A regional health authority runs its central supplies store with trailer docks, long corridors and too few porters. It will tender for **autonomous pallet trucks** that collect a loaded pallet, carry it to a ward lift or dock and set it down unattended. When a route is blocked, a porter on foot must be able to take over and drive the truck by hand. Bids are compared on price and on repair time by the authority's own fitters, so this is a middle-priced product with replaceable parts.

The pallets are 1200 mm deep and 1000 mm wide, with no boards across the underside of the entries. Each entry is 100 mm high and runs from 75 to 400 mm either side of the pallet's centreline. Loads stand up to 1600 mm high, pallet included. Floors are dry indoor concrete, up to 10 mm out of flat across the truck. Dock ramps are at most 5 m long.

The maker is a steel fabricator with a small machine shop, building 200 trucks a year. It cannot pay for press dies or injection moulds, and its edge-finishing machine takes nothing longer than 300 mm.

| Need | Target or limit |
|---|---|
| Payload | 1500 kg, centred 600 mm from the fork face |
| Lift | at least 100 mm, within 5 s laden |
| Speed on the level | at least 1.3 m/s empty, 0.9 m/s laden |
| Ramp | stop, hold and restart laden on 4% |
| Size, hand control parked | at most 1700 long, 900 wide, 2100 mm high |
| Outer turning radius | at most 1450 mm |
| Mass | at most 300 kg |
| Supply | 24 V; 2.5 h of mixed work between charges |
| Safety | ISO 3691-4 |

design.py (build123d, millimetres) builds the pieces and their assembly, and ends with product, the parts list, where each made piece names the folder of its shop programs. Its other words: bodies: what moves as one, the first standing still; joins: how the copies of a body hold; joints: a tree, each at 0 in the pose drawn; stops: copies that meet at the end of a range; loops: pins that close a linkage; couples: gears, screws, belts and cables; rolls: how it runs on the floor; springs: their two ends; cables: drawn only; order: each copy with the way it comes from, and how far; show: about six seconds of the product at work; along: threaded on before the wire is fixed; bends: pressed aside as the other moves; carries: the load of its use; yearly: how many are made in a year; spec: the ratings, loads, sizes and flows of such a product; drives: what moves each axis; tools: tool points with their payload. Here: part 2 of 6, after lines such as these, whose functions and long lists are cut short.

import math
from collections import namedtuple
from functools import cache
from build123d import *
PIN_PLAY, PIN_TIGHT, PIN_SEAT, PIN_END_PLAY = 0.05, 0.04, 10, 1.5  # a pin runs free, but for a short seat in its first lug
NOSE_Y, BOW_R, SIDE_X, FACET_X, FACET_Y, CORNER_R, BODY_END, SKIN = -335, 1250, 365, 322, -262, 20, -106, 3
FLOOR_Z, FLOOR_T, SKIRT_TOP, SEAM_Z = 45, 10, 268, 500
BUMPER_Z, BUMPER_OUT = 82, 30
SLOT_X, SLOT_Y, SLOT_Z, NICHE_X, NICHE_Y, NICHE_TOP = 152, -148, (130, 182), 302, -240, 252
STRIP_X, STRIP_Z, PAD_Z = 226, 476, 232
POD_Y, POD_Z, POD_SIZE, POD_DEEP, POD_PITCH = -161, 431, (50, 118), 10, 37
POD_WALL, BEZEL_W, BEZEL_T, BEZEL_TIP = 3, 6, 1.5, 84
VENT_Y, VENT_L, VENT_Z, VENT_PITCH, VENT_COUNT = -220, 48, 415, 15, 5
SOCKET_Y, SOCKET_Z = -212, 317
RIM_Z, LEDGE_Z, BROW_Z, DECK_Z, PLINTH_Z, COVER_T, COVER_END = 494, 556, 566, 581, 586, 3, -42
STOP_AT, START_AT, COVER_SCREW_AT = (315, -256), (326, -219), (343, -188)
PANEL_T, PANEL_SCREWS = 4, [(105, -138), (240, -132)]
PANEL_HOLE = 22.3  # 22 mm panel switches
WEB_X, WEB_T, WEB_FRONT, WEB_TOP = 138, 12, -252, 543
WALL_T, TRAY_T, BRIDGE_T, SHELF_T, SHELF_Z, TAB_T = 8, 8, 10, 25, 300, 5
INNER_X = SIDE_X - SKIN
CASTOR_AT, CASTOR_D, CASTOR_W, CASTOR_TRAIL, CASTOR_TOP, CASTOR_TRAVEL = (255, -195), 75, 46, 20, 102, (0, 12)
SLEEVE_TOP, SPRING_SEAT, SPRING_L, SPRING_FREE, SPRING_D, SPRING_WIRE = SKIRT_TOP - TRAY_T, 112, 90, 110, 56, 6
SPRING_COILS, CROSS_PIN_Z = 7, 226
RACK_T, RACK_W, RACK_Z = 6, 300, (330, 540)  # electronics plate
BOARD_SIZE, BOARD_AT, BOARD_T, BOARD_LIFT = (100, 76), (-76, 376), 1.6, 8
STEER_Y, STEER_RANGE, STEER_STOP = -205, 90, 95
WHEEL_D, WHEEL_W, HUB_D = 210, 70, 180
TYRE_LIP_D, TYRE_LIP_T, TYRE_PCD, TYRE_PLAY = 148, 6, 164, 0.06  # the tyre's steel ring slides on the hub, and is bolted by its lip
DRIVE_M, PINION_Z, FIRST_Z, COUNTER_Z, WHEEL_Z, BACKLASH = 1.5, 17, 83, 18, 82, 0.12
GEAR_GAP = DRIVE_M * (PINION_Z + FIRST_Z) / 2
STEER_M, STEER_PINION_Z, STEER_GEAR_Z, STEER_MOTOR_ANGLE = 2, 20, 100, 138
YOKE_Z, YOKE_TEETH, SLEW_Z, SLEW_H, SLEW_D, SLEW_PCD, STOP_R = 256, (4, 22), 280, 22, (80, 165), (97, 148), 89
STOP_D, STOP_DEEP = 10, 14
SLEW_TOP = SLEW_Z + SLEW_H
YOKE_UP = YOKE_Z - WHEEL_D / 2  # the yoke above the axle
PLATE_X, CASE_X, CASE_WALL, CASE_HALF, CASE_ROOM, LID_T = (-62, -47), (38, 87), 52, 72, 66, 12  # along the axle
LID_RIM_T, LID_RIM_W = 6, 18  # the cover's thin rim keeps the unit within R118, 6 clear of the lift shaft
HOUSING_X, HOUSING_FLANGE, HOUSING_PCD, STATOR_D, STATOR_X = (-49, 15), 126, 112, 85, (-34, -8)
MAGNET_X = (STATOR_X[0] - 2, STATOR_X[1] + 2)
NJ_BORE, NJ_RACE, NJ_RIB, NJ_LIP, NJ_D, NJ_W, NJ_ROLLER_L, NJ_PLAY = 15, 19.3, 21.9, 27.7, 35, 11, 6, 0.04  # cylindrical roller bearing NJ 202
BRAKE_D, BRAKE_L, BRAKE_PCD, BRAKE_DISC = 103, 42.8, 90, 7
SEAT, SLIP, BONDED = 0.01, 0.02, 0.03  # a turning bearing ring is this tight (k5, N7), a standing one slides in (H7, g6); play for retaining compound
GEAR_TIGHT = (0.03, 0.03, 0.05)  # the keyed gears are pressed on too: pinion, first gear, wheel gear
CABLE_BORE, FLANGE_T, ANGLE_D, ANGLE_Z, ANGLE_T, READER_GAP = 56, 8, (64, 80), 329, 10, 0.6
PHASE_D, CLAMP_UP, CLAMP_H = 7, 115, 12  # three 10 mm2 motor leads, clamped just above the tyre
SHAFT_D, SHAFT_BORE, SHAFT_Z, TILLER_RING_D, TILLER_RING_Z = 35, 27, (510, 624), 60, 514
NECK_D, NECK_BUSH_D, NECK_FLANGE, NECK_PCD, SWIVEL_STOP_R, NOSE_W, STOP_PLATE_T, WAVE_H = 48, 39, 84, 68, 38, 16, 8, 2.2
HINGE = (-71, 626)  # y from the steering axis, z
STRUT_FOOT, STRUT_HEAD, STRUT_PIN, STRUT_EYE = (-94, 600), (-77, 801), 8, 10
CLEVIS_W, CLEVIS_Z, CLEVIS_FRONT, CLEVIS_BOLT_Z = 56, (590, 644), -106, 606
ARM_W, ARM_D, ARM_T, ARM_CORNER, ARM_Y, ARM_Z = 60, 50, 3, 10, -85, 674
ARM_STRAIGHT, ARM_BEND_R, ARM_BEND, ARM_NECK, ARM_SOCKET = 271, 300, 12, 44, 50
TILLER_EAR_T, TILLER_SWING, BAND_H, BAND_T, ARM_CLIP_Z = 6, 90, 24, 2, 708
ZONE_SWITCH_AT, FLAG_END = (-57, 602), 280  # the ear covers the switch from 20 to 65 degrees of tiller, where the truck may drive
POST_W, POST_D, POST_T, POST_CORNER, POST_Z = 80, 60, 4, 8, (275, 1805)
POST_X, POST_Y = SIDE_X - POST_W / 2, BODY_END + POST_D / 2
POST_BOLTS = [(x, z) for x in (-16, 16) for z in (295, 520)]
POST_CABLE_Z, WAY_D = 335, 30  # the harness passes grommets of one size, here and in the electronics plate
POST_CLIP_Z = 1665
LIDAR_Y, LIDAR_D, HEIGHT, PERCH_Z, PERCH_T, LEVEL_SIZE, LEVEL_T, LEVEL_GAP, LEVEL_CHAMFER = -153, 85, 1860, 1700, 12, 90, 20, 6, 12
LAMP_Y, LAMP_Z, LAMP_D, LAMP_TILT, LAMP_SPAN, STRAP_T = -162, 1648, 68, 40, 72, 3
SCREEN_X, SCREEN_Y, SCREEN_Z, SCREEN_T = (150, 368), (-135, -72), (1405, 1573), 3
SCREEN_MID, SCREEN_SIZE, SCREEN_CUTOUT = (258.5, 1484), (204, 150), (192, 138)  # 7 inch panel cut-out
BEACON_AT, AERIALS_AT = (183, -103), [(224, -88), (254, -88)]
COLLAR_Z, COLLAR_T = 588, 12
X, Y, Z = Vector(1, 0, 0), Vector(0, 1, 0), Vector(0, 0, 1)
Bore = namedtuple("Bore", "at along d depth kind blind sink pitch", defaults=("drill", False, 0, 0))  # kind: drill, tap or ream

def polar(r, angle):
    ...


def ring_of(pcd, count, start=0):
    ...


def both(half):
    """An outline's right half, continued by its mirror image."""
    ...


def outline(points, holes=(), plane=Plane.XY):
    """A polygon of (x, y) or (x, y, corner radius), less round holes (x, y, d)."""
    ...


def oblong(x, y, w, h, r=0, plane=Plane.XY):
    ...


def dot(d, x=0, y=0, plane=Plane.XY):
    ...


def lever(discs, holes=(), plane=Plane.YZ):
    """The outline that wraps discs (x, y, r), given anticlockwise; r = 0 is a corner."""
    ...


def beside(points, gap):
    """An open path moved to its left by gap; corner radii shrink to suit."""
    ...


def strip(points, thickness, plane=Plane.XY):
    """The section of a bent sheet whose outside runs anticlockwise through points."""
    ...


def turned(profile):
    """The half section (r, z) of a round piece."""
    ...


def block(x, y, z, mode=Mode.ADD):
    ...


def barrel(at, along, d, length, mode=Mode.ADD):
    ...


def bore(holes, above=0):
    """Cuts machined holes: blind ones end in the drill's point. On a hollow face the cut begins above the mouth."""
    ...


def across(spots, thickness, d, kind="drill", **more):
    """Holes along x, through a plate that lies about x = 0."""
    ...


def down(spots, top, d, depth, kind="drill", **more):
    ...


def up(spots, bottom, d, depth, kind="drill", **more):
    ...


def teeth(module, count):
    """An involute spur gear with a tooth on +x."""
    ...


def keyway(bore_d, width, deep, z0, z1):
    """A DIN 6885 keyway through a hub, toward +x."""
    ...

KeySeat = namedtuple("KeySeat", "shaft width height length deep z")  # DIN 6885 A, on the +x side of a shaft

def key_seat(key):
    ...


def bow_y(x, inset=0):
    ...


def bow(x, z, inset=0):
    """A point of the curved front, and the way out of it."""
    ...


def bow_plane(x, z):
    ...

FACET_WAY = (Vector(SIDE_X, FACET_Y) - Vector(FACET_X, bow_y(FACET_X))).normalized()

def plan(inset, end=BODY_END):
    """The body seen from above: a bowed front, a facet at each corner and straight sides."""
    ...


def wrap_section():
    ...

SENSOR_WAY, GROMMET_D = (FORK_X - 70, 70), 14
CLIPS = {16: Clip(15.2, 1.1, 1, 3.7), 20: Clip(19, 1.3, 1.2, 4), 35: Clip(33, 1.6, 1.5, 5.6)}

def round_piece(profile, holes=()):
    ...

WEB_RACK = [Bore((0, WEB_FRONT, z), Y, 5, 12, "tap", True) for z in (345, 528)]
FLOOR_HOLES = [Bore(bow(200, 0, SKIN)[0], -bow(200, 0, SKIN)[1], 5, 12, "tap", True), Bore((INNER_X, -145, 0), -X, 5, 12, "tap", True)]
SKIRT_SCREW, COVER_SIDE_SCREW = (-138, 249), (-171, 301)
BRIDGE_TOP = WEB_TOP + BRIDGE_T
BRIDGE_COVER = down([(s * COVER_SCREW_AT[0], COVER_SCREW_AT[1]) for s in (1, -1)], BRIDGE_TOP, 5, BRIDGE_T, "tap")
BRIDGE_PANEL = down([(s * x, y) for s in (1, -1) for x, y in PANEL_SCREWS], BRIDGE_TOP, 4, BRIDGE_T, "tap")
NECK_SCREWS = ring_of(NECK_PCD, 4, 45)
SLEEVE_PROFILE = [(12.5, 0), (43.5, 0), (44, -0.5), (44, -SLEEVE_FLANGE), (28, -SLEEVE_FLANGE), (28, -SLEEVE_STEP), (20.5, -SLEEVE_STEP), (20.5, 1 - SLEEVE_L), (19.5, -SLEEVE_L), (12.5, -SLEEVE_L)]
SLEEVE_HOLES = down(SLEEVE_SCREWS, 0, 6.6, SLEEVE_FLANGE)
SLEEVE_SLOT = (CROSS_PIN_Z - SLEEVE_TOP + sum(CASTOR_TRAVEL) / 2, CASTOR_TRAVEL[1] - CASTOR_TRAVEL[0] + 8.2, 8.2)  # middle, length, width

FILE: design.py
def make_castor_sleeve():
    with BuildPart() as sleeve:
        revolve(turned(SLEEVE_PROFILE), Axis.Z)
        with BuildSketch(Plane.YZ):
            with Locations((0, SLEEVE_SLOT[0])):
                SlotOverall(*SLEEVE_SLOT[1:], rotation=90)
        extrude(amount=30, both=True, mode=Mode.SUBTRACT)
        bore(SLEEVE_HOLES)
    return sleeve.part


PLUNGER_L = 140
PLUNGER_PROFILE = [(0, 0), (27.5, 0), (28, 0.5), (28, SPRING_SEAT - CASTOR_TOP), (12.47, SPRING_SEAT - CASTOR_TOP), (12.47, PLUNGER_L - 1), (11.5, PLUNGER_L), (0, PLUNGER_L)]
PLUNGER_THREAD = up([(0, 0)], 0, 12, 24, "tap", blind=True)
PLUNGER_CROSS = [Bore((12.5, 0, CROSS_PIN_Z - CASTOR_TOP), -X, 8, 25)]


def make_castor_plunger():
    return round_piece(PLUNGER_PROFILE, PLUNGER_THREAD + PLUNGER_CROSS)


def make_castor_spring():
    with BuildPart() as spring:
        barrel((0, 0, 0), Z, SPRING_D, SPRING_L)
        barrel((0, 0, 0), Z, SPRING_D - 2 * SPRING_WIRE, SPRING_L, Mode.SUBTRACT)
    return spring.part


Unit = namedtuple("Unit", "x z w h deep")  # a box on the electronics plate, with a fixing ear above and below
CONTROLLER, SAFETY_CONTROLLER, CONVERTER = Unit(-44, 480, 160, 90, 40), Unit(88, 460, 80, 110, 56), Unit(32, 372, 36, 56, 26)
TRACTION_DRIVE, STEERING_DRIVE = Unit(90, 445, 70, 100, 44), Unit(-90, 445, 70, 46, 32)
FRONT_UNITS, BACK_UNITS = [CONTROLLER, SAFETY_CONTROLLER, CONVERTER], [TRACTION_DRIVE, STEERING_DRIVE]
RACK_WAYS = [(-6, 376), (100, 356)]
BOARD_HOLES = [(i * (BOARD_SIZE[0] / 2 - 5), j * (BOARD_SIZE[1] / 2 - 5)) for i in (-1, 1) for j in (-1, 1)]
BOARD_PLUGS = {"supply": (34, -30), "horn": (21, -30), "charge": (10, -30), "forks up": (-12, -30), "forks down": (-28, -30),
               "enable": (35, 30), "lift": (25, 30), "valve": (15, 30), "bus": (-6, 30), "strip 1": (-22, 30), "strip 2": (-33, 30)}
RACK_UNIT_HOLES = [Bore((u.x, y, u.z + s * (u.h / 2 + 7)), into, 4, RACK_T, "tap") for units, y, into in ((FRONT_UNITS, -RACK_T, Y), (BACK_UNITS, 0, -Y)) for u in units for s in (1, -1)]
RACK_BOARD_HOLES = [Bore((BOARD_AT[0] + x, -RACK_T, BOARD_AT[1] + z), Y, 3, RACK_T, "tap") for x, z in BOARD_HOLES]
RACK_HOLES = RACK_UNIT_HOLES + RACK_BOARD_HOLES


def make_electronics_plate():
    holes = [(s * WEB_X, h.at[2], 5.5) for s in (1, -1) for h in WEB_RACK] + [(x, z, WAY_D) for x, z in RACK_WAYS]
    with BuildPart() as plate:
        extrude(outline(both([(RACK_W / 2, RACK_Z[0], 5), (RACK_W / 2, RACK_Z[1], 5)]), holes, Plane.XZ), RACK_T, dir=-Y)
        bore(RACK_HOLES)
    return plate.part


def make_io_board():
    with BuildPart() as board:
        extrude(outline(both([(BOARD_SIZE[0] / 2, -BOARD_SIZE[1] / 2), (BOARD_SIZE[0] / 2, BOARD_SIZE[1] / 2)]), [(x, y, 3.2) for x, y in BOARD_HOLES]), BOARD_T, dir=Z)
    return board.part


# ================================================================ drive unit: z runs along the axle, y up
def pitch_circle(module, count):
    return module * count / 2


YOKE_PLATE = [(sum(PLATE_X) / 2, y) for y in (-52, -32, 32, 52)]
YOKE_CASE = [(x, y) for x in (50, 70) for y in (-50, 50)]
YOKE_DOWELS = [(sum(PLATE_X) / 2, 0), (45, 0)]


def under_yoke(spots, d, depth, kind):
    return [Bore((y, YOKE_UP, x), -Y, d, depth, kind, True) for x, y in spots]


HOUSING_SCREWS = ring_of(HOUSING_PCD, 6)
BRAKE_SCREWS = ring_of(BRAKE_PCD, 3, 270)
PLATE_BRAKE = up(BRAKE_SCREWS, PLATE_X[0], 5, HOUSING_X[0] - PLATE_X[0], "tap")
PLATE_HOUSING = up(HOUSING_SCREWS, PLATE_X[0], 5.5, HOUSING_X[0] - PLATE_X[0])
PLATE_CLAMP = down([(s * 17, CLAMP_UP) for s in (1, -1)], PLATE_X[1], 4, PLATE_X[1] - PLATE_X[0], "tap")
PLATE_EDGE = under_yoke(YOKE_PLATE, 8, 20, "tap") + under_yoke(YOKE_DOWELS[:1], 6, 9, "ream")
PLATE_POCKETS = [(HOUSING_FLANGE + 0.12, HOUSING_X[0]), (32 + SLIP, HOUSING_X[0] - 9), (24, PLATE_X[0])]  # diameter, floor
PLATE_HALF = 62


def plate_outline(top=YOKE_UP):
    return lever([(0, 0, 69), (PLATE_HALF, top, 0), (-PLATE_HALF, top, 0)], plane=Plane.XY.offset(PLATE_X[0]))


def make_motor_plate():
    with BuildPart() as plate:
        extrude(plate_outline(), PLATE_X[1] - PLATE_X[0], dir=Z)
        for d, floor in PLATE_POCKETS:
            barrel((0, 0, floor), Z, d, 20, Mode.SUBTRACT)
        bore(PLATE_BRAKE + PLATE_HOUSING + PLATE_CLAMP + PLATE_EDGE)
    return plate.part


CLAMP_T = 10


def make_cable_clamp():
    """Holds the motor leads flat on the plate, clear of the tyre."""
    face, wide, deep = PLATE_X[1], 3 * PHASE_D + 0.6, PHASE_D - 0.3
    with BuildPart() as clamp:
        extrude(oblong(0, CLAMP_UP, 46, CLAMP_H, 3, Plane.XY.offset(face)), CLAMP_T, dir=Z)
        extrude(oblong(0, face, wide, 2 * deep, 2, Plane.XZ), 2 * CLAMP_UP, both=True, mode=Mode.SUBTRACT)
        bore(down([h.at[:2] for h in PLATE_CLAMP], face + CLAMP_T, 4.5, CLAMP_T))
    return clamp.part


HOUSING_OUT = [(HOUSING_FLANGE / 2 - 0.5, HOUSING_X[0]), (HOUSING_FLANGE / 2, HOUSING_X[0] + 0.5), (HOUSING_FLANGE / 2, -37), (53, -37), (53, -34), (50 - SLIP / 2, -34), (50 - SLIP / 2, -21), (49, -20), (49, HOUSING_X[1] - 1), (48, HOUSING_X[1])]
HOUSING_IN = [(14, HOUSING_X[1]), (14, 10), (17.5 + SLIP / 2, 10), (17.5 + SLIP / 2, 0), (40.8, 0), (40.8, STATOR_X[1]), (STATOR_D / 2 + 0.025, STATOR_X[1]), (STATOR_D / 2 + 0.025, HOUSING_X[0] + 0.8), (STATOR_D / 2 + 0.8, HOUSING_X[0])]
HOUSING_HOLES = up(HOUSING_SCREWS, HOUSING_X[0], 5, 12, "tap")
HOUSING_NOTCH = (26, 10)  # the motor leads leave here: width, depth


def make_motor_housing():
    with BuildPart() as housing:
        revolve(turned(HOUSING_OUT + HOUSING_IN), Axis.Z)
        block((-HOUSING_NOTCH[0] / 2, HOUSING_NOTCH[0] / 2), (0, HOUSING_FLANGE), (HOUSING_X[0], HOUSING_X[0] + HOUSING_NOTCH[1]), Mode.SUBTRACT)
        bore(HOUSING_HOLES)
    return housing.part


def stepped(steps, start):
    """A shaft's half section from (diameter, end) steps, with a lead-in on every end that a part slides over."""
    points, z = [(0, start)], start
    for k, (d, end) in enumerate(steps):
        before, after = steps[k - 1][0] if k else 0, steps[k + 1][0] if k + 1 < len(steps) else 0
        points += [(d / 2 - 0.4, z), (d / 2, z + 0.4)] if d > before + 1.4 else [(d / 2, z + 0.5 * (d > before + 0.9))]
        points += [(d / 2, end - 0.4), (d / 2 - 0.4, end)] if d > after + 0.9 else [(d / 2, end)]
        z = end
    return points + [(0, z)]


ROTOR_SEATS = [(15 + SEAT, -58, -49), (17 + SEAT, 0, 10), (15, 10, 74.5), (10 + GEAR_TIGHT[0], 74.5, CASE_X[1]), (8 + SEAT, CASE_X[1], CASE_X[1] + 7)]  # ground: bearings, seal, pinion, and the bearing beyond it


def rotor_profile(stock=0):
    rear, front, seal, pinion, tip = [(d + 2 * stock, end) for d, _, end in ROTOR_SEATS]
    return stepped([(7.97, -103), (13.97, ROTOR_SEATS[0][1]), rear, (20, MAGNET_X[0]), (51 - BONDED, MAGNET_X[1]), (55, -3), (22, 0), front, seal, pinion, tip], -113.5)


BRAKE_KEY, PINION_KEY = KeySeat(14, 5, 5, 16, 3, -71), KeySeat(10, 3, 3, 8, 1.8, 80.5)


def make_rotor_shaft():
    with BuildPart() as shaft:
        revolve(turned(rotor_profile()), Axis.Z)
        key_seat(BRAKE_KEY)
        key_seat(PINION_KEY)
    return shaft.part


HUB_KEY = KeySeat(35, 10, 8, 18, 5, 60)
HUB_CLIP_X = 70
HUB_SEATS = [(40 + SEAT, CASE_X[0], 49.3), (35 + GEAR_TIGHT[2], 49.8, 74), (125 - 2 * SEAT, -WHEEL_W / 2, -21)]  # ground: bearing, gear, and the bearing inside
HUB_STEP = TYRE_LIP_T - WHEEL_W / 2
HUB_HOLES = up(ring_of(TYRE_PCD, 6, 30), HUB_STEP, 6, 16, "tap", blind=True)


def hub_outside(stock=0):
    half, clip, lip, rim = WHEEL_W / 2, CLIPS[35], TYRE_LIP_D / 2 - 0.5, (HUB_D - TYRE_PLAY) / 2
    neck, gear = [d / 2 + stock for d, *_ in HUB_SEATS[:2]]
    return [(lip - 0.5, -half), (lip, 0.5 - half), (lip, HUB_STEP), (rim - 1, HUB_STEP), (rim, HUB_STEP + 1), (rim, half - 1), (rim - 1, half), (23, half), (23, CASE_X[0]), (neck, CASE_X[0]), (neck, HUB_SEATS[0][2]),
            (19.5, HUB_SEATS[1][1]), (gear, HUB_SEATS[1][1]), (gear, HUB_CLIP_X), (clip.groove / 2, HUB_CLIP_X), (clip.groove / 2, HUB_CLIP_X + clip.slot), (gear, HUB_CLIP_X + clip.slot), (gear, 73.5), (17, 74)]


def hub_inside(stock=0):
    d, mouth, floor = HUB_SEATS[2]
    return [(9.5, 74), (9.5, 25), (13, 25), (13, 18.5), (13.5, 18), (59.5, 18), (59.5, floor), (d / 2 - stock, floor), (d / 2 - stock, mouth + 0.8), (63.3, mouth)]


def make_wheel_hub():
    with BuildPart() as hub:
        revolve(turned(hub_outside() + hub_inside()), Axis.Z)
        key_seat(HUB_KEY)
        bore(HUB_HOLES)
    return hub.part


LID_SCREWS = [(s * x, y) for s in (1, -1) for x, y in ((56, -56), (63, GEAR_GAP / 2), (63, 118))]
LID_DOWELS, DOWEL_IN = [(42, y) for y in (-63, 138)], 10
CASE_FACE = down(LID_SCREWS, CASE_X[1], 5, 12, "tap", blind=True) + down(LID_DOWELS, CASE_X[1], 6, DOWEL_IN + 1, "ream", blind=True)
CASE_EDGE = under_yoke(YOKE_CASE, 8, 19, "tap") + under_yoke(YOKE_DOWELS[1:], 6, 9, "ream")
CASE_BEARING, CASE_LIP, COUNTER_BEARING, COUNTER_RELIEF = (62 + SLIP, 12), 56, (NJ_D + SLIP, NJ_W), (NJ_LIP, NJ_W + 0.8)


def case_outline(z):
    return outline(both([(CASE_HALF, -CASE_HALF, 34), (CASE_HALF, YOKE_UP, 5)]), plane=Plane.XY.offset(z))


def case_room():
    with BuildSketch() as room:
        with Locations((0, 0), (0, GEAR_GAP)):
            Circle(CASE_ROOM)
    return Pos(0, 0, CASE_WALL) * room.sketch


def make_gear_case():
    with BuildPart() as case:
        extrude(case_outline(CASE_X[0]), CASE_X[1] - CASE_X[0], dir=Z)
        extrude(case_room(), CASE_X[1] - CASE_WALL, dir=Z, mode=Mode.SUBTRACT)
        barrel((0, 0, CASE_X[0]), Z, *CASE_BEARING, Mode.SUBTRACT)
        barrel((0, 0, CASE_X[0]), Z, CASE_LIP, 20, Mode.SUBTRACT)
        for pocket in (COUNTER_BEARING, COUNTER_RELIEF):
            barrel((0, GEAR_GAP, CASE_WALL), -Z, *pocket, Mode.SUBTRACT)
        bore(CASE_FACE + CASE_EDGE)
    return case.part


LID_BOLTS = down(LID_SCREWS, CASE_X[1] + LID_RIM_T, 5.5, LID_RIM_T, sink=11.4)
LID_PINS = up(LID_DOWELS[:1], CASE_X[1], 6, LID_T, "ream")
LID_SLOT = (10, 6 + SLIP, 7)  # length, width, depth: it points at the first dowel, so the second only keeps the cover from turning
TIP_BEARING = (22 + SLIP, 8)
LID_BEARING, LID_RELIEF = (32 + SLIP, 9), (27, 9.8)


def lid_pad(z):
    inner = CASE_HALF - LID_RIM_W
    return outline(both([(inner, -inner, 16), (inner, YOKE_UP + 1)]), plane=Plane.XY.offset(z))


def make_gear_cover():
    with BuildPart() as cover:
        extrude(case_outline(CASE_X[1]), LID_RIM_T, dir=Z)
        extrude(lid_pad(CASE_X[1]) & case_outline(CASE_X[1]), LID_T, dir=Z)
        for pocket in (LID_BEARING, LID_RELIEF):
            barrel((0, GEAR_GAP, CASE_X[1]), Z, *pocket, Mode.SUBTRACT)
        barrel((0, 0, CASE_X[1]), Z, *TIP_BEARING, Mode.SUBTRACT)
        with BuildSketch(Plane.XY.offset(CASE_X[1])):
            with Locations(LID_DOWELS[1]):
                SlotOverall(*LID_SLOT[:2], rotation=90)
        extrude(amount=LID_SLOT[2], mode=Mode.SUBTRACT)
        bore(LID_BOLTS + LID_PINS)
    return cover.part


Gear = namedtuple("Gear", "module count face ends hub bore key")  # face and ends: from and to along z; key: width, depth
WHEEL_GEAR = Gear(DRIVE_M, WHEEL_Z, (54, HUB_CLIP_X), (50, HUB_CLIP_X), 46, 35, (10, 3.3))
FIRST_GEAR = Gear(DRIVE_M, FIRST_Z, (75, 85), (73, CASE_X[1]), 26, 17, (5, 2.3))
MOTOR_PINION = Gear(DRIVE_M, PINION_Z, (74.5, 86), (74.5, 86), 0, 10, (3, 1.4))
STEER_PINION = Gear(STEER_M, STEER_PINION_Z, (261, 279), (261, 300), 32, 16, (5, 2.3))


def gear_profile(gear):
    """The turned blank."""
    tip, hub, r = pitch_circle(gear.module, gear.count + 2), gear.hub / 2, gear.bore / 2
    low = [(hub, gear.ends[0]), (hub, gear.face[0])] if gear.ends[0] < gear.face[0] else []
    high = [(hub, gear.face[1]), (hub, gear.ends[1])] if gear.ends[1] > gear.face[1] else []
    return [(r + 0.4, gear.ends[0]), *low, (tip, gear.face[0]), (tip, gear.face[1]), *high, (r, gear.ends[1]), (r, gear.ends[0] + 0.4)]


def spur_gear(gear, holes=()):
    with BuildPart() as wheel:
        extrude(Pos(0, 0, gear.face[0]) * teeth(gear.module, gear.count), gear.face[1] - gear.face[0], dir=Z)
        if gear.hub:
            barrel((0, 0, gear.ends[0]), Z, gear.hub, gear.ends[1] - gear.ends[0])
        bore(up([(0, 0)], gear.ends[0], gear.bore, gear.ends[1] - gear.ends[0], sink=gear.bore + 0.8))
        keyway(gear.bore, *gear.key, *gear.ends)
        if holes:
            bore(holes)
    return wheel.part


GEAR_PULLER = down(ring_of(80, 2, 90), WHEEL_GEAR.face[1], 8, WHEEL_GEAR.face[1] - WHEEL_GEAR.face[0], "tap")  # for a puller


def make_wheel_gear():
    return spur_gear(WHEEL_GEAR, GEAR_PULLER)


def make_first_gear():
    return spur_gear(FIRST_GEAR)


def make_motor_pinion():
    return spur_gear(MOTOR_PINION)


PINION_SET = [Bore((-STEER_PINION.hub / 2, 0, 290), X, 6, 9, "tap")]


def make_steering_pinion():
    return spur_gear(STEER_PINION, PINION_SET)


COUNTER_FACE = (53, 71)
COUNTER_KEY = KeySeat(17, 5, 5, 12, 3, 80)
COUNTER_SEATS = [(NJ_BORE + SEAT, CASE_WALL - NJ_W + 0.5, CASE_WALL), (17 + GEAR_TIGHT[1], FIRST_GEAR.ends[0], CASE_X[1] - 0.2), (15 + SEAT, CASE_X[1] - 0.2, CASE_X[1] + 8.5)]  # ground
COUNTER_DRAW = down([(0, 0)], COUNTER_SEATS[2][2], 6, 9, "tap", blind=True)  # a screw draws the shaft out of the gear case


def counter_profile(d, stock=0):
    first, gear, last = [(seat + 2 * stock, end) for seat, _, end in COUNTER_SEATS]
    return stepped([first, (20, COUNTER_FACE[0]), (d, COUNTER_FACE[1]), (22, FIRST_GEAR.ends[0]), gear, last], COUNTER_SEATS[0][1])


def make_countershaft():
    with BuildPart() as shaft:
        revolve(turned(counter_profile(22.5)), Axis.Z)
        extrude(Pos(0, 0, COUNTER_FACE[0]) * teeth(DRIVE_M, COUNTER_Z), COUNTER_FACE[1] - COUNTER_FACE[0], dir=Z)
        key_seat(COUNTER_KEY)
        bore(COUNTER_DRAW)
    return shaft.part


# ================================================================ steering
YOKE_H = SLEW_Z - YOKE_Z
YOKE_SINK = (14, 13.5)  # counterbore: diameter, floor
YOKE_SLEW = down(ring_of(SLEW_PCD[0], 10, 18), YOKE_H, 5, 12, "tap", blind=True)
YOKE_STOP = down([(0, -STOP_R)], YOKE_TEETH[1], STOP_D, STOP_DEEP, blind=True)
YOKE_BOLTS = down(YOKE_PLATE + YOKE_CASE, YOKE_TEETH[1], 9, YOKE_TEETH[1])
YOKE_PINS = up(YOKE_DOWELS, 0, 6, 9, "ream", blind=True)


def yoke_profile(r):
    return [(CABLE_BORE / 2 + 2, 0), (94, 0), (94, YOKE_TEETH[0]), (r, YOKE_TEETH[0]), (r, YOKE_TEETH[1]), (56, YOKE_TEETH[1]), (56, YOKE_H), (SLEW_D[0] / 2 - 0.015, YOKE_H), (SLEW_D[0] / 2 - 0.015, YOKE_H + 3),
            (SLEW_D[0] / 2 - 1, YOKE_H + 4), (CABLE_BORE / 2, YOKE_H + 4), (CABLE_BORE / 2, 2)]


def make_steering_gear():
    with BuildPart() as gear:
        extrude(Pos(0, 0, YOKE_TEETH[0]) * (teeth(STEER_M, STEER_GEAR_Z) - dot(180)), YOKE_TEETH[1] - YOKE_TEETH[0], dir=Z)
        revolve(turned(yoke_profile(96)), Axis.Z)
        for x, y in YOKE_PLATE + YOKE_CASE:
            barrel((x, y, YOKE_SINK[1]), Z, YOKE_SINK[0], YOKE_H, Mode.SUBTRACT)
        bore(YOKE_SLEW + YOKE_STOP + YOKE_BOLTS + YOKE_PINS)
    return gear.part


FLANGE_HOLES = down([h.at[:2] for h in YOKE_SLEW], FLANGE_T, 5.5, FLANGE_T)


def angle_hub_profile():
    way, pilot, seat, step = CABLE_BORE / 2, SLEW_D[0] / 2 - 0.015, (ANGLE_D[0] - BONDED) / 2, ANGLE_Z - SLEW_TOP
    top = step + ANGLE_T + 1
    return [(pilot - 1, -3), (pilot, -2), (pilot, 0), (57, 0), (57, FLANGE_T), (seat + 2, FLANGE_T), (seat + 2, step), (seat, step), (seat, top - 1), (seat - 1, top), (way + 1, top), (way, top - 1), (way, -3)]


def make_angle_hub():
    """Piloted in the slewing ring; it carries the wheel's angle ring, and the drive's cables rise through it."""
    return round_piece(angle_hub_profile(), FLANGE_HOLES)


# ================================================================ tiller
NECK_L, BUSH_FLANGE = PLINTH_Z - BRIDGE_TOP, (NECK_BUSH_D - SHAFT_D) / 2
NECK_HOLES = down(NECK_SCREWS, FLANGE_T, 6.6, FLANGE_T)
NECK_SPIGOT = NECK_D - 0.4  # it sits in a laser-cut hole, and lines up with nothing below
NECK_OUT = [(NECK_SPIGOT / 2 - 0.8, -BRIDGE_T), (NECK_SPIGOT / 2, 0.8 - BRIDGE_T), (NECK_SPIGOT / 2, 0), (NECK_FLANGE / 2, 0), (NECK_FLANGE / 2, FLANGE_T), (NECK_D / 2, FLANGE_T), (NECK_D / 2, NECK_L - 0.5), (NECK_D / 2 - 0.5, NECK_L)]
NECK_IN = [(NECK_BUSH_D / 2 + 0.5, NECK_L), (NECK_BUSH_D / 2, NECK_L - 0.5), (NECK_BUSH_D / 2, 0.5 - BRIDGE_T), (NECK_BUSH_D / 2 + 0.5, -BRIDGE_T)]


def make_tiller_housing():  # both bushes sit in one bore
    return round_piece(NECK_OUT + NECK_IN, NECK_HOLES)


SHAFT_JOURNAL, SHAFT_CLIP_Z = SHAFT_D - PIN_PLAY, PLINTH_Z + BUSH_FLANGE
SHAFT_HOLES = [Bore((SHAFT_D / 2, 0, CLEVIS_BOLT_Z), -X, 8.2, SHAFT_D)]
WAVE_Z = WEB_TOP - BUSH_FLANGE - WAVE_H


def make_steering_shaft():
    (low, high), r, clip = SHAFT_Z, SHAFT_JOURNAL / 2, CLIPS[SHAFT_D]
    groove = [(r, SHAFT_CLIP_Z), (clip.groove / 2, SHAFT_CLIP_Z), (clip.groove / 2, SHAFT_CLIP_Z + clip.slot), (r, SHAFT_CLIP_Z + clip.slot)]
    return round_piece([(SHAFT_BORE / 2, low), (r, low), *groove, (r, high), (SHAFT_BORE / 2, high)], SHAFT_HOLES)


def make_stop_plate():  # its nose meets two pins in the bridge
    with BuildPart() as plate:
        with BuildSketch():
            Circle(NECK_D / 2 + 1)
            Rectangle(NOSE_W, SWIVEL_STOP_R + 4, align=(Align.CENTER, Align.MAX))
            Circle(SHAFT_D / 2 + 0.1, mode=Mode.SUBTRACT)
        extrude(amount=-STOP_PLATE_T)
    return plate.part


CLEVIS_SLOT = (14, -84)  # width, end
CLEVIS_WAY, CLEVIS_REAR, CLEVIS_NOSE = 22, 30, 18
CLEVIS_BOLT = [Bore((-CLEVIS_W / 2, 0, CLEVIS_BOLT_Z), X, 8, CLEVIS_W / 2, "tap"), Bore((CLEVIS_W / 2, 0, CLEVIS_BOLT_Z), -X, 8.4, CLEVIS_W / 2)]
CLEVIS_SWITCH = across([ZONE_SWITCH_AT], CLEVIS_W, 8, "tap", pitch=1)
CLEVIS_CABLE = down([(-8, ZONE_SWITCH_AT[0] + 5)], CLEVIS_Z[1], 10, CLEVIS_Z[1] - ZONE_SWITCH_AT[1], blind=True)
CLEVIS_HOLES = CLEVIS_CABLE + across([HINGE], CLEVIS_W, 23, "ream") + across([STRUT_FOOT], CLEVIS_W, STRUT_PIN) + CLEVIS_BOLT + CLEVIS_SWITCH


def clevis_outline():
    w, slot = CLEVIS_W / 2, CLEVIS_SLOT[0] / 2
    return outline(both([(slot, CLEVIS_SLOT[1], 6.5), (slot, CLEVIS_FRONT, 1), (w, CLEVIS_FRONT, 3), (w, CLEVIS_REAR, 20)]), plane=Plane.XY.offset(CLEVIS_Z[0]))


def make_clevis():
    with BuildPart() as clevis:
        extrude(clevis_outline(), CLEVIS_Z[1] - CLEVIS_Z[0], dir=Z)
        nose = [(CLEVIS_FRONT, CLEVIS_Z[1] - CLEVIS_NOSE), (CLEVIS_FRONT + CLEVIS_NOSE, CLEVIS_Z[1]), (CLEVIS_FRONT, CLEVIS_Z[1])]
        extrude(outline(nose, plane=Plane.YZ), CLEVIS_W, both=True, mode=Mode.SUBTRACT)  # the lowered tiller's lead lies over it
        barrel((0, 0, SHAFT_Z[1]), -Z, SHAFT_D, SHAFT_Z[1] - CLEVIS_Z[0], Mode.SUBTRACT)
        barrel((0, 0, CLEVIS_Z[0]), Z, CLEVIS_WAY, 60, Mode.SUBTRACT)
        bore(CLEVIS_HOLES)
    return clevis.part


ARM_KNEE = Vector(0, ARM_Y, ARM_Z + ARM_STRAIGHT)
ARM_WAY = Vector(0, -math.sin(math.radians(ARM_BEND)), math.cos(math.radians(ARM_BEND)))
ARM_BENT = ARM_KNEE + Vector(0, -ARM_BEND_R * (1 - ARM_WAY.Z), -ARM_BEND_R * ARM_WAY.Y)
HEAD_PLACE = Location(Plane(ARM_BENT + ARM_WAY * ARM_NECK, x_dir=X, z_dir=ARM_WAY))
HEAD_SCREW_S, HEAD_SCREW_X, HEAD_WALL, HEAD_NUT_T = 30, 12, 6, 8
ARM_HEAD_HOLES = [Bore(ARM_BENT + ARM_WAY * (ARM_NECK + HEAD_SCREW_S) + ARM_WAY.cross(X) * (ARM_D / 2) + X * u, -ARM_WAY.cross(X), 6.6, ARM_T) for u in (-HEAD_SCREW_X, HEAD_SCREW_X)]
HEAD_NUT_HOLES = [Bore((u, ARM_D / 2 - ARM_T, HEAD_SCREW_S), -Y, 6, HEAD_NUT_T, "tap") for u in (-HEAD_SCREW_X, HEAD_SCREW_X)]
ARM_CLIP = [Bore((-ARM_W / 2, ARM_Y, ARM_CLIP_Z), X, 4, ARM_T, "tap")]
ARM_HOLES = across([STRUT_HEAD], ARM_W, STRUT_PIN) + ARM_HEAD_HOLES + ARM_CLIP


def make_tiller_arm():
    foot = Vector(0, ARM_Y, ARM_Z)
    with BuildPart() as arm:
        with BuildLine() as path:
            Line(foot, ARM_KNEE)
            TangentArc(ARM_KNEE, ARM_BENT, tangent=Z)
            Line(ARM_BENT, ARM_BENT + ARM_WAY * (ARM_NECK + ARM_SOCKET))
        with BuildSketch(Plane(foot)):
            RectangleRounded(ARM_W, ARM_D, ARM_CORNER)
            RectangleRounded(ARM_W - 2 * ARM_T, ARM_D - 2 * ARM_T, ARM_CORNER - ARM_T, mode=Mode.SUBTRACT)
        sweep(path=path.wire())
        bore(ARM_HOLES)
    return arm.part


def make_head_nut_plate():
    with BuildPart() as plate:
        extrude(oblong(0, HEAD_SCREW_S + 2, 38, 28, 3, Plane.XZ.offset(ARM_T - ARM_D / 2)), HEAD_NUT_T, dir=-Y)
        bore(HEAD_NUT_HOLES)
    return plate.part


EAR_HOLES = across([(0, 0)], TILLER_EAR_T, 20, "ream")
EAR_REACH = 36.5


def make_tiller_ear():
    stop = Vector(STRUT_FOOT) - Vector(HINGE)
    angle, clear = math.degrees(math.atan2(stop.Y, stop.X)) % 360, math.degrees(math.asin(STRUT_PIN / 2 / stop.length))
    toe, neck = angle + clear, angle - TILLER_SWING - clear  # these two faces meet the stop pin
    front, rear, low = ARM_Y - ARM_D / 2 - HINGE[0], ARM_Y + ARM_D / 2 - HINGE[0], ARM_Z - HINGE[1]
    with BuildPart() as ear:
        with BuildSketch(Plane.YZ):
            with BuildLine():
                ThreePointArc(polar(22, neck), polar(22, 180), polar(22, toe))
                Line(polar(22, toe), polar(EAR_REACH, toe))
                ThreePointArc(polar(EAR_REACH, toe), polar(EAR_REACH, 255), polar(EAR_REACH, FLAG_END))
                Line(polar(EAR_REACH, FLAG_END), polar(21, FLAG_END))
                ThreePointArc(polar(21, FLAG_END), polar(21, 330), polar(21, 10))
                Polyline(polar(21, 10), (rear, low), (rear, low + BAND_H), (front, low + BAND_H), (front, low), polar(EAR_REACH + 2, neck), polar(22, neck))
            make_face()
        extrude(amount=TILLER_EAR_T / 2, both=True)
        bore(EAR_HOLES)
    return ear.part


HINGE_GRIP = ARM_W + 2 * TILLER_EAR_T


def make_tiller_band():
    """Joins the ears across the arm's foot."""
    with BuildPart() as band:
        extrude(oblong(0, BAND_H / 2, HINGE_GRIP - 4, BAND_H, 2, Plane.XZ), BAND_T, dir=-Y)
    return band.part

HINGE_PIN_L = HINGE_GRIP + PIN_END_PLAY  # the cap seats on the pin's end, clear of the far ear however wide the tube comes
HINGE_SEAT = TILLER_EAR_T  # tight through the near ear, which is reamed
HINGE_PROFILE = [(0, -3), (16.5, -3), (17.5, -2), (17.5, 0), (10 + PIN_TIGHT / 2, 0), (10 + PIN_TIGHT / 2, HINGE_SEAT), (10 - PIN_PLAY / 2, HINGE_SEAT + 0.3),
                 (10 - PIN_PLAY / 2, HINGE_PIN_L - 0.6), (9.4, HINGE_PIN_L), (0, HINGE_PIN_L)]
HINGE_THREAD = down([(0, 0)], HINGE_PIN_L, 5, 14, "tap", blind=True)
CAP_PROFILE = [(2.75, 0), (17.5, 0), (17.5, 3), (16.5, 4), (5.6, 4), (2.75, 1.15)]


def make_tiller_pin():
    return round_piece(HINGE_PROFILE, HINGE_THREAD)


def make_pin_cap():
    return round_piece(CAP_PROFILE)


# ================================================================ covers
def through_bow(sketch, x, z):
    extrude(bow_plane(x, z) * sketch, 12, both=True, mode=Mode.SUBTRACT)


def through_side(sketch, s):
    extrude(Pos(s * SIDE_X) * sketch, 2 * SKIN, both=True, mode=Mode.SUBTRACT)


def bow_bore(x, z, d, depth, kind="drill", inset=0, way=-1):
    at, out = bow(x, z, inset)
    return Bore(at, out * way, d, depth, kind)


BUMPER_XS, BUMPER_Y = (80, 240), -182
PAD_SCREW_AT, PAD_STUD_X, PAD_STUD_V = [(i * 70, j * 26) for i in (1, -1) for j in (1, -1)], 61, -8
SKIRT_PAD = [Bore((x, bow_y(x), PAD_Z + v), Y, 4, SKIN + 0.2, "tap") for x, v in PAD_SCREW_AT]


def make_skirt():
    with BuildPart() as skirt:
        extrude(Pos(0, 0, FLOOR_Z) * wrap_section(), SKIRT_TOP - FLOOR_Z, dir=Z)
        for s in (1, -1):
            for x, y, top in ((SLOT_X, SLOT_Y, SLOT_Z[1]), (NICHE_X, NICHE_Y, SKIRT_TOP)):  # scanner slots; the niches are open above
                at, out = bow(x, 0)
                ends = [at - out * 9, at + out * 30, Vector(400, -360), Vector(400, y), Vector(SIDE_X - 9, y), Vector(NICHE_X, NICHE_Y)]
                extrude(outline([(s * p.X, p.Y) for p in ends], plane=Plane.XY.offset(SLOT_Z[0])), top - SLOT_Z[0], dir=Z, mode=Mode.SUBTRACT)
            floor_z = FLOOR_Z + FLOOR_T / 2
            for x, z, d in [(200 * BOW_R / (BOW_R - SKIN), floor_z, 5.5), *[(x, BUMPER_Z, 5.5) for x in BUMPER_XS], (PAD_STUD_X, PAD_Z + PAD_STUD_V, 16)]:
                through_bow(dot(d), s * x, z)
            for y, z in (SKIRT_SCREW, (FLOOR_HOLES[1].at[1], floor_z), (BUMPER_Y, BUMPER_Z)):
                through_side(dot(5.5, y, z, Plane.YZ), s)
        through_bow(dot(8), 120, BUMPER_Z)  # the bumper's lead
        bore(SKIRT_PAD, 1)
    return skirt.part


COVER_TAB_XS, COVER_TAB_SIZE = (-108, 0, 108), (36, 36)


def make_cover_tab():  # stands up behind the front cover's foot
    with BuildPart() as tab:
        extrude(oblong(0, 0, *COVER_TAB_SIZE, 5), SKIN, dir=-Z)
    return tab.part


STRIP_SCREW = 50
SOCKET_SIZE, SOCKET_SCREW = (28, 30), 22


def make_front_cover():
    with BuildPart() as cover:
        extrude(Pos(0, 0, SKIRT_TOP) * wrap_section(), LEDGE_Z - 6 - SKIRT_TOP, dir=Z)
        seam = [(NOSE_Y - 5, SEAM_Z + 4), (-212, SEAM_Z + 4, 30), (-170, 528, 8), (-170, DECK_Z), (NOSE_Y - 5, DECK_Z)]
        extrude(outline(seam, plane=Plane.YZ), SIDE_X + 1, both=True, mode=Mode.SUBTRACT)
        for s in (1, -1):
            at, out = bow(NICHE_X + 0.5, 0)
            niche = [at - out * 9, at + out * 30, Vector(400, -360), Vector(400, NICHE_Y - 0.5), Vector(SIDE_X - 9, NICHE_Y - 0.5)]
            extrude(Pos(0, 0, NICHE_TOP) * (wrap_section() & outline([(s * p.X, p.Y) for p in niche])), SKIRT_TOP - NICHE_TOP, dir=Z)  # closes the skirt above the scanner
            through_bow(outline([(-78 * s, 32), (-72 * s, 21), (62 * s, 21), (74 * s, 32)]), s * STRIP_X, STRIP_Z)  # the seam dips over each light strip
            for u, d in ((-STRIP_SCREW, 4.5), (0, 10), (STRIP_SCREW, 4.5)):
                through_bow(dot(d), s * BOW_R * math.sin(math.asin(STRIP_X / BOW_R) + u / BOW_R), STRIP_Z)
            through_side(oblong(POD_Y, POD_Z, *[size + 2 * POD_WALL + 0.4 for size in POD_SIZE], 9, Plane.YZ), s)
            through_side(dot(5.5, *COVER_SIDE_SCREW, Plane.YZ), s)
            for k in range(VENT_COUNT):
                through_side(oblong(VENT_Y, VENT_Z + k * VENT_PITCH, VENT_L, 6, 2.5, Plane.YZ), s)
        through_side(oblong(SOCKET_Y, SOCKET_Z, *SOCKET_SIZE, 3, Plane.YZ), -1)
        for s in (1, -1):
            through_side(dot(3.4, SOCKET_Y, SOCKET_Z + s * SOCKET_SCREW, Plane.YZ), -1)
    return cover.part


def tier(low, high, z0, z1, wall):
    """One terrace of the deck, from half outlines at its foot and its top; with wall, the room under it."""
    inward = lambda half: beside([(-half[0][0], half[0][1]), *half, (0, half[-1][1])], 0.33 * wall)[1:-1]
    return loft([outline(both(inward(half)), plane=Plane.XY.offset(z - wall)) for half, z in ((low, z0), (high, z1))], ruled=True, mode=Mode.PRIVATE)


BROW = ([(70, -320, 400), (185, -307.5, 400), (297, -285, 8), (281, -245, 20), (306, -180, 20), (351.5, -164, 6), (351.5, 0)],
        [(70, -299, 400), (180, -287, 400), (272, -269, 8), (263, -243, 20), (293, -167, 20), (340, -151, 6), (340, 0)])
DECK = ([(70, -310, 60), (266, -236, 30), (311, -174, 30), (317, 0)], [(70, -256, 60), (244, -198, 30), (276, -174, 30), (282, 0)])
PLINTH = ([(76, -321.5, 62), (76, -160, 62)], [(56, -308, 48), (56, -176, 48)])


def top_body(wall=0.0, foot=RIM_Z):
    """The top cover's outside, or with its wall the tool that it is formed on."""
    gap = SKIN + 0.3 + wall
    draft = math.tan(math.radians(3))
    levels = [(foot, gap - (RIM_Z - foot) * draft), (LEDGE_Z - 6 - 0.4 * wall, gap + (LEDGE_Z - 6 - RIM_Z) * draft), (LEDGE_Z - wall, gap + 7.5 - 0.55 * wall)]
    with BuildPart() as body:
        loft([Pos(0, 0, z) * plan(inset, 10) for z, inset in levels], ruled=True)
        add(tier(*BROW, LEDGE_Z - 0.5, BROW_Z, wall))
        add(tier(*DECK, LEDGE_Z - 0.3, DECK_Z, wall))
        inward = lambda half, z: outline(both([(x - 0.55 * wall, y + 0.55 * wall * s, r - 0.55 * wall) for (x, y, r), s in zip(half, (1, -1))]), plane=Plane.XY.offset(z - wall))
        loft([inward(PLINTH[0], LEDGE_Z - 0.7), inward(PLINTH[1], PLINTH_Z)], ruled=True)
    return body.part


RAM_GAP = both([(20, -119, 30), (55, -98, 14), (55, 0)])
POST_GAP = [(POST_X - POST_W / 2 - 2, BODY_END - COLLAR_T - 1.5, 4.5), (SIDE_X + 40, BODY_END - COLLAR_T - 1.5), (SIDE_X + 40, 0), (POST_X - POST_W / 2 - 2, 0)]
TOP_ROUNDS = [(0, STEER_Y, NECK_D + 2)] + [(s * x, y, PANEL_HOLE) for s in (1, -1) for x, y in (STOP_AT, START_AT)]
TOP_HOLES = down([h.at[:2] for h in BRIDGE_COVER], LEDGE_Z, 5.5, COVER_T) + down([h.at[:2] for h in BRIDGE_PANEL], DECK_Z, 5, COVER_T)


def make_top_cover():
    with BuildPart() as cover:
        add(top_body())
        add(top_body(COVER_T, RIM_Z - 5), mode=Mode.SUBTRACT)
        block((-SIDE_X, SIDE_X), (COVER_END, 20), (RIM_Z - 1, PLINTH_Z + 1), Mode.SUBTRACT)
        for gap in (RAM_GAP, POST_GAP):
            extrude(outline(gap, plane=Plane.XY.offset(RIM_Z)), 100, dir=Z, mode=Mode.SUBTRACT)
        for x, y, d in TOP_ROUNDS:
            barrel((x, y, LEDGE_Z - COVER_T - 1), Z, d, 40, Mode.SUBTRACT)
        bore(TOP_HOLES)
    return cover.part


def make_deck_panel():
    points = [(0.5, -166), (42, -166, 20), (76, -186, 20), (266, -174, 8), (262, -48, 8), (58, -48, 4), (58, -100, 16), (22, -122, 30), (0.5, -122)]
    with BuildPart() as panel:
        extrude(outline(points, [(x, y, 4.5) for x, y in PANEL_SCREWS]), PANEL_T / 2, both=True)
    return panel.part


SCANNER = Plane((Vector(SIDE_X, FACET_Y) + Vector(FACET_X, bow_y(FACET_X))) / 2 - FACET_WAY * 5, x_dir=FACET_WAY, z_dir=Z)  # y runs into the body
SCANNER_BACK, SCANNER_OUT, SCANNER_SCREWS = 43, 17, [(-20, 212), (20, 212)]


SLOT_PATH = [(SLOT_X - 2, bow_y(SLOT_X - 2, SKIN)), *[(*tuple(SCANNER.from_local_coords((u, SCANNER_BACK, 0)))[:2], 9) for u in (-39, 39)], (INNER_X, SLOT_Y + 2)]
SLOT_LAND, SLOT_NOTCH, BRACKET_W, BRACKET_FRONT = 9, (60, 40), 79, 13


def slot_section():
    return strip(SLOT_PATH, SKIN)


def make_slot_wall():
    with BuildPart() as wall:
        extrude(slot_section(), (SLOT_Z[1] - SLOT_Z[0]) / 2, both=True)
    return wall.part


def slot_outline():
    path = [p[:2] for p in beside(SLOT_PATH, SLOT_LAND)]
    return outline([(path[0][0], -360), (400, -360), (400, path[-1][1]), *reversed(path)]) & plan(SKIN)


def make_slot_floor():
    with BuildPart() as floor:
        extrude(slot_outline(), SKIN / 2, both=True)
    return floor.part


def make_slot_roof():
    with BuildPart() as roof:
        extrude(slot_outline(), SKIN / 2, both=True)
        extrude(oblong(0, 0, SLOT_NOTCH[0], 2 * SLOT_NOTCH[1], 12, SCANNER), SKIN, both=True, mode=Mode.SUBTRACT)  # the scanner's head hangs through
    return roof.part


def bracket_section():
    return strip(both([(BRACKET_W / 2, BRACKET_FRONT), (BRACKET_W / 2, SCANNER_BACK + SKIN, 7.5)]), SKIN)


def make_scanner_bracket():
    with BuildPart() as bracket:
        extrude(Pos(0, 0, SLOT_Z[1] + SKIN) * bracket_section(), NICHE_TOP - SLOT_Z[1] - SKIN, dir=Z)
        for u, z, d in [(u, z, 5.5) for u, z in SCANNER_SCREWS] + [(0, 235, 12)]:
            barrel((u, SCANNER_BACK, z), Y, d, SKIN, Mode.SUBTRACT)
    return bracket.part


def make_switch_pod():
    """z = 0 lies on the inside of the cover; the bezel bears on its outside."""
    floor, (w, h) = SKIN - POD_DEEP, [size / 2 + BEZEL_W for size in POD_SIZE]
    with BuildPart() as pod:
        extrude(outline(both([(4, -BEZEL_TIP, 3), (w, -h, 10), (w, h, 12)]), plane=Plane.XY.offset(SKIN)), BEZEL_T, dir=Z)
        extrude(oblong(0, 0, *[size + 2 * POD_WALL for size in POD_SIZE], 9, Plane.XY.offset(SKIN)), POD_DEEP + POD_WALL, dir=-Z)
        extrude(oblong(0, 0, *POD_SIZE, 6, Plane.XY.offset(floor)), POD_DEEP + BEZEL_T, dir=Z, mode=Mode.SUBTRACT)
        bore(down([(0, k * POD_PITCH) for k in (-1, 0, 1)], floor, PANEL_HOLE, POD_WALL))
    return pod.part


# ================================================================ post
POST_FRONT = -POST_D / 2
POST_FOOT = [Bore((x, POST_FRONT, z), Y, 9, POST_T) for x, z in POST_BOLTS]
POST_COLLAR = [Bore((s * 24, POST_FRONT, COLLAR_Z), Y, 4, POST_T, "tap") for s in (1, -1)]
POST_SCREEN = [Bore((POST_W / 2, -2, z), -X, 4, POST_T, "tap") for z in (1425, 1553)]
POST_GROMMETS = [Bore((0, POST_FRONT, 1678), Y, GROMMET_D, POST_T), Bore((-POST_W / 2, -6, 1778), X, GROMMET_D, POST_T)]
POST_CLIP = [Bore((POST_W / 2, 0, POST_CLIP_Z), -X, 4, POST_T, "tap")]
POST_WAYS = [*POST_GROMMETS, Bore((0, POST_FRONT, POST_CABLE_Z), Y, WAY_D, POST_T), Bore((-POST_W / 2, -14, 1480), X, 16, POST_T)]
POST_HOLES = POST_FOOT + POST_COLLAR + POST_SCREEN + POST_CLIP + POST_WAYS


def make_post():
    with BuildPart() as post:
        with BuildSketch(Plane.XY.offset(POST_Z[0])):
            RectangleRounded(POST_W, POST_D, POST_CORNER)
            RectangleRounded(POST_W - 2 * POST_T, POST_D - 2 * POST_T, POST_CORNER - POST_T, mode=Mode.SUBTRACT)
        extrude(amount=POST_Z[1] - POST_Z[0])
        bore(POST_HOLES)
    return post.part


POST_NUT_T = 10
POST_NUT_HOLES = [Bore((x, POST_FRONT + POST_T, z), Y, 8, POST_NUT_T, "tap") for x, z in POST_BOLTS]


def make_post_nut_plate():
    with BuildPart() as plate:
        extrude(outline(both([(30, POST_Z[0] + 4, 3), (30, POST_BOLTS[-1][1] + 16, 3)]), [(0, POST_CABLE_Z, 34)], Plane.XZ.offset(-POST_FRONT - POST_T)), POST_NUT_T, dir=Y)
        bore(POST_NUT_HOLES)
    return plate.part


COLLAR_HOLES = [Bore((h.at[0], -COLLAR_T, 0), Y, 4.5, COLLAR_T) for h in POST_COLLAR]


def make_post_collar():
    with BuildPart() as collar:
        extrude(outline(both([(POST_W / 2, LEDGE_Z - COLLAR_Z), (POST_W / 2, 14, 8)]), plane=Plane.XZ), COLLAR_T, dir=-Y)
        bore(COLLAR_HOLES)
    return collar.part


LEVEL_SCREWS = [(i * 34, j * 34) for i in (1, -1) for j in (1, -1)]
LIDAR_SCREWS = [(s * 25, 0) for s in (1, -1)]
PERCH_LEVEL = down(LEVEL_SCREWS, PERCH_T, 5, PERCH_T, "tap")
PERCH_LAMP = up([(s * 14, LAMP_Y - LIDAR_Y) for s in (1, -1)], 0, 5, PERCH_T, "tap")
PERCH_HOLES = PERCH_LEVEL + PERCH_LAMP


def make_lidar_shelf():
    post = BODY_END - LIDAR_Y
    half = [(36, -48), (49, -35), (49, post + POST_D - 8, 3), (POST_W / 2, post + POST_D - 8), (POST_W / 2, post, POST_CORNER)]
    with BuildPart() as shelf:
        extrude(outline(both(half)), PERCH_T, dir=Z)
        bore(PERCH_HOLES)
    return shelf.part


LEVEL_HOLES = down(LEVEL_SCREWS, LEVEL_T, 5.5, LEVEL_T) + down(LIDAR_SCREWS, LEVEL_T, 4.5, LEVEL_T)


def make_level_plate():
    with BuildPart() as plate:
        with BuildSketch() as sketch:
            Rectangle(LEVEL_SIZE, LEVEL_SIZE)
            chamfer(sketch.vertices(), LEVEL_CHAMFER)
        extrude(amount=LEVEL_T)
        bore(LEVEL_HOLES)
    return plate.part


STRAP_DROP, STRAP_W = PERCH_Z - LAMP_Z, 24


def strap_section():
    return strip(both([(LAMP_SPAN / 2 + STRAP_T, -STRAP_W / 2), (LAMP_SPAN / 2 + STRAP_T, STRAP_DROP, 2 * STRAP_T)]), STRAP_T, Plane.XZ)


def make_lamp_bracket():
    with BuildPart() as bracket:
        extrude(strap_section(), STRAP_W / 2, both=True)
        extrude(outline(both([(STRAP_W / 2, -STRAP_W / 2, 10), (STRAP_W / 2, STRAP_DROP)]), plane=Plane.YZ), LAMP_SPAN, both=True, mode=Mode.INTERSECT)
        barrel((-LAMP_SPAN, 0, 0), X, 6.6, 2 * LAMP_SPAN, Mode.SUBTRACT)
        bore(down([(h.at[0], 0) for h in PERCH_LAMP], STRAP_DROP, 5.5, STRAP_T))
    return bracket.part


def screen_section():
    return strip([(SCREEN_X[0], SCREEN_Y[1]), (SCREEN_X[0], SCREEN_Y[0], 2 * SCREEN_T), (SCREEN_X[1], SCREEN_Y[0], 2 * SCREEN_T), (SCREEN_X[1], SCREEN_Y[1] + 6)], SCREEN_T)


SCREEN_HOLES = [Bore((SCREEN_MID[0] + i * 90, SCREEN_Y[0], SCREEN_MID[1] + j * 72.5), Y, 3, SCREEN_T, "tap") for i in (1, -1) for j in (1, -1)]


def make_screen_case():
    with BuildPart() as case:
        extrude(Pos(0, 0, SCREEN_Z[0]) * screen_section(), SCREEN_Z[1] - SCREEN_Z[0], dir=Z)
        extrude(Pos(0, SCREEN_Y[0]) * oblong(*SCREEN_MID, *SCREEN_CUTOUT, 6, Plane.XZ), SCREEN_T, dir=Y, mode=Mode.SUBTRACT)
        for h in POST_SCREEN:
            barrel((SCREEN_X[1], POST_Y + h.at[1], h.at[2]), -X, 4.5, SCREEN_T, Mode.SUBTRACT)
        bore(SCREEN_HOLES)
    return case.part


def screen_back_section():
    front = SCREEN_Y[0] + SCREEN_T
    return strip([(front, SCREEN_Z[0]), (SCREEN_Y[1], SCREEN_Z[0], 2 * SCREEN_T), (SCREEN_Y[1], SCREEN_Z[1], 2 * SCREEN_T), (front, SCREEN_Z[1])], SCREEN_T, Plane.YZ)


def make_screen_back():
    left, right, post = SCREEN_X[0] + SCREEN_T, SCREEN_X[1] - SCREEN_T, POST_X - POST_W / 2 - 0.5
    front = SCREEN_Y[0] + SCREEN_T
    with BuildPart() as back:
        extrude(Pos(left) * screen_back_section(), right - left, dir=X)
        plan_view = [(left, front, SCREEN_T), (right, front, SCREEN_T), (right, BODY_END - 0.5), (post, BODY_END - 0.5, 3), (post, 0), (left, 0)]
        extrude(outline(plan_view), HEIGHT, dir=Z, mode=Mode.INTERSECT)
        bore(down([BEACON_AT], SCREEN_Z[1], PANEL_HOLE, SCREEN_T) + down(AERIALS_AT, SCREEN_Z[1], 6.5, SCREEN_T))
    return back.part


# ================================================================ bought parts
def hexagon(flats, z=0):
    return outline([polar(flats / math.sqrt(3), 60 * k) for k in range(6)], plane=Plane.XY.offset(z))


@cache
def make_screw(name):
    standard, size = name.split(" M")
    d, length = map(int, size.split("x"))
    r, key = d / 2, {3: 2.5, 4: 3, 5: 4, 6: 5, 8: 6, 10: 8}[d]
    tip = [(0, -length), (r - 0.5, -length), (r, 0.5 - length)]
    if standard == "ISO4762":
        head = {3: 5.5, 4: 7, 5: 8.5, 6: 10, 8: 13, 10: 16}[d] / 2
        top = [(r, 0), (head, 0), (head, 0.9 * d), (0.9 * head, d), (0, d)]
    elif standard == "ISO7380":
        head, key = {3: 5.7, 4: 7.6, 5: 9.5, 6: 10.5}[d] / 2, 0.8 * key
        top = [(r, 0), (head, 0), (head, 0.08 * d), (0.9 * head, 0.22 * d), (0.68 * head, 0.43 * d), (0.45 * head, 0.55 * d), (0, 0.55 * d)]
    elif standard == "ISO10642":
        top, key = [(r, -0.62 * d), (1.12 * d, 0), (0, 0)], 0.8 * key
    else:
        top, key = [(r, 0), (0, 0)], r
    with BuildPart() as screw:
        revolve(turned(tip + top), Axis.Z)
        extrude(hexagon(key, top[-1][1]), 0.45 * d, dir=-Z, mode=Mode.SUBTRACT)
    return screw.part


@cache
def make_nut(d, flats, height):
    with BuildPart() as nut:
        extrude(hexagon(flats), height, dir=Z)
        barrel((0, 0, 0), Z, d, height, Mode.SUBTRACT)
    return nut.part
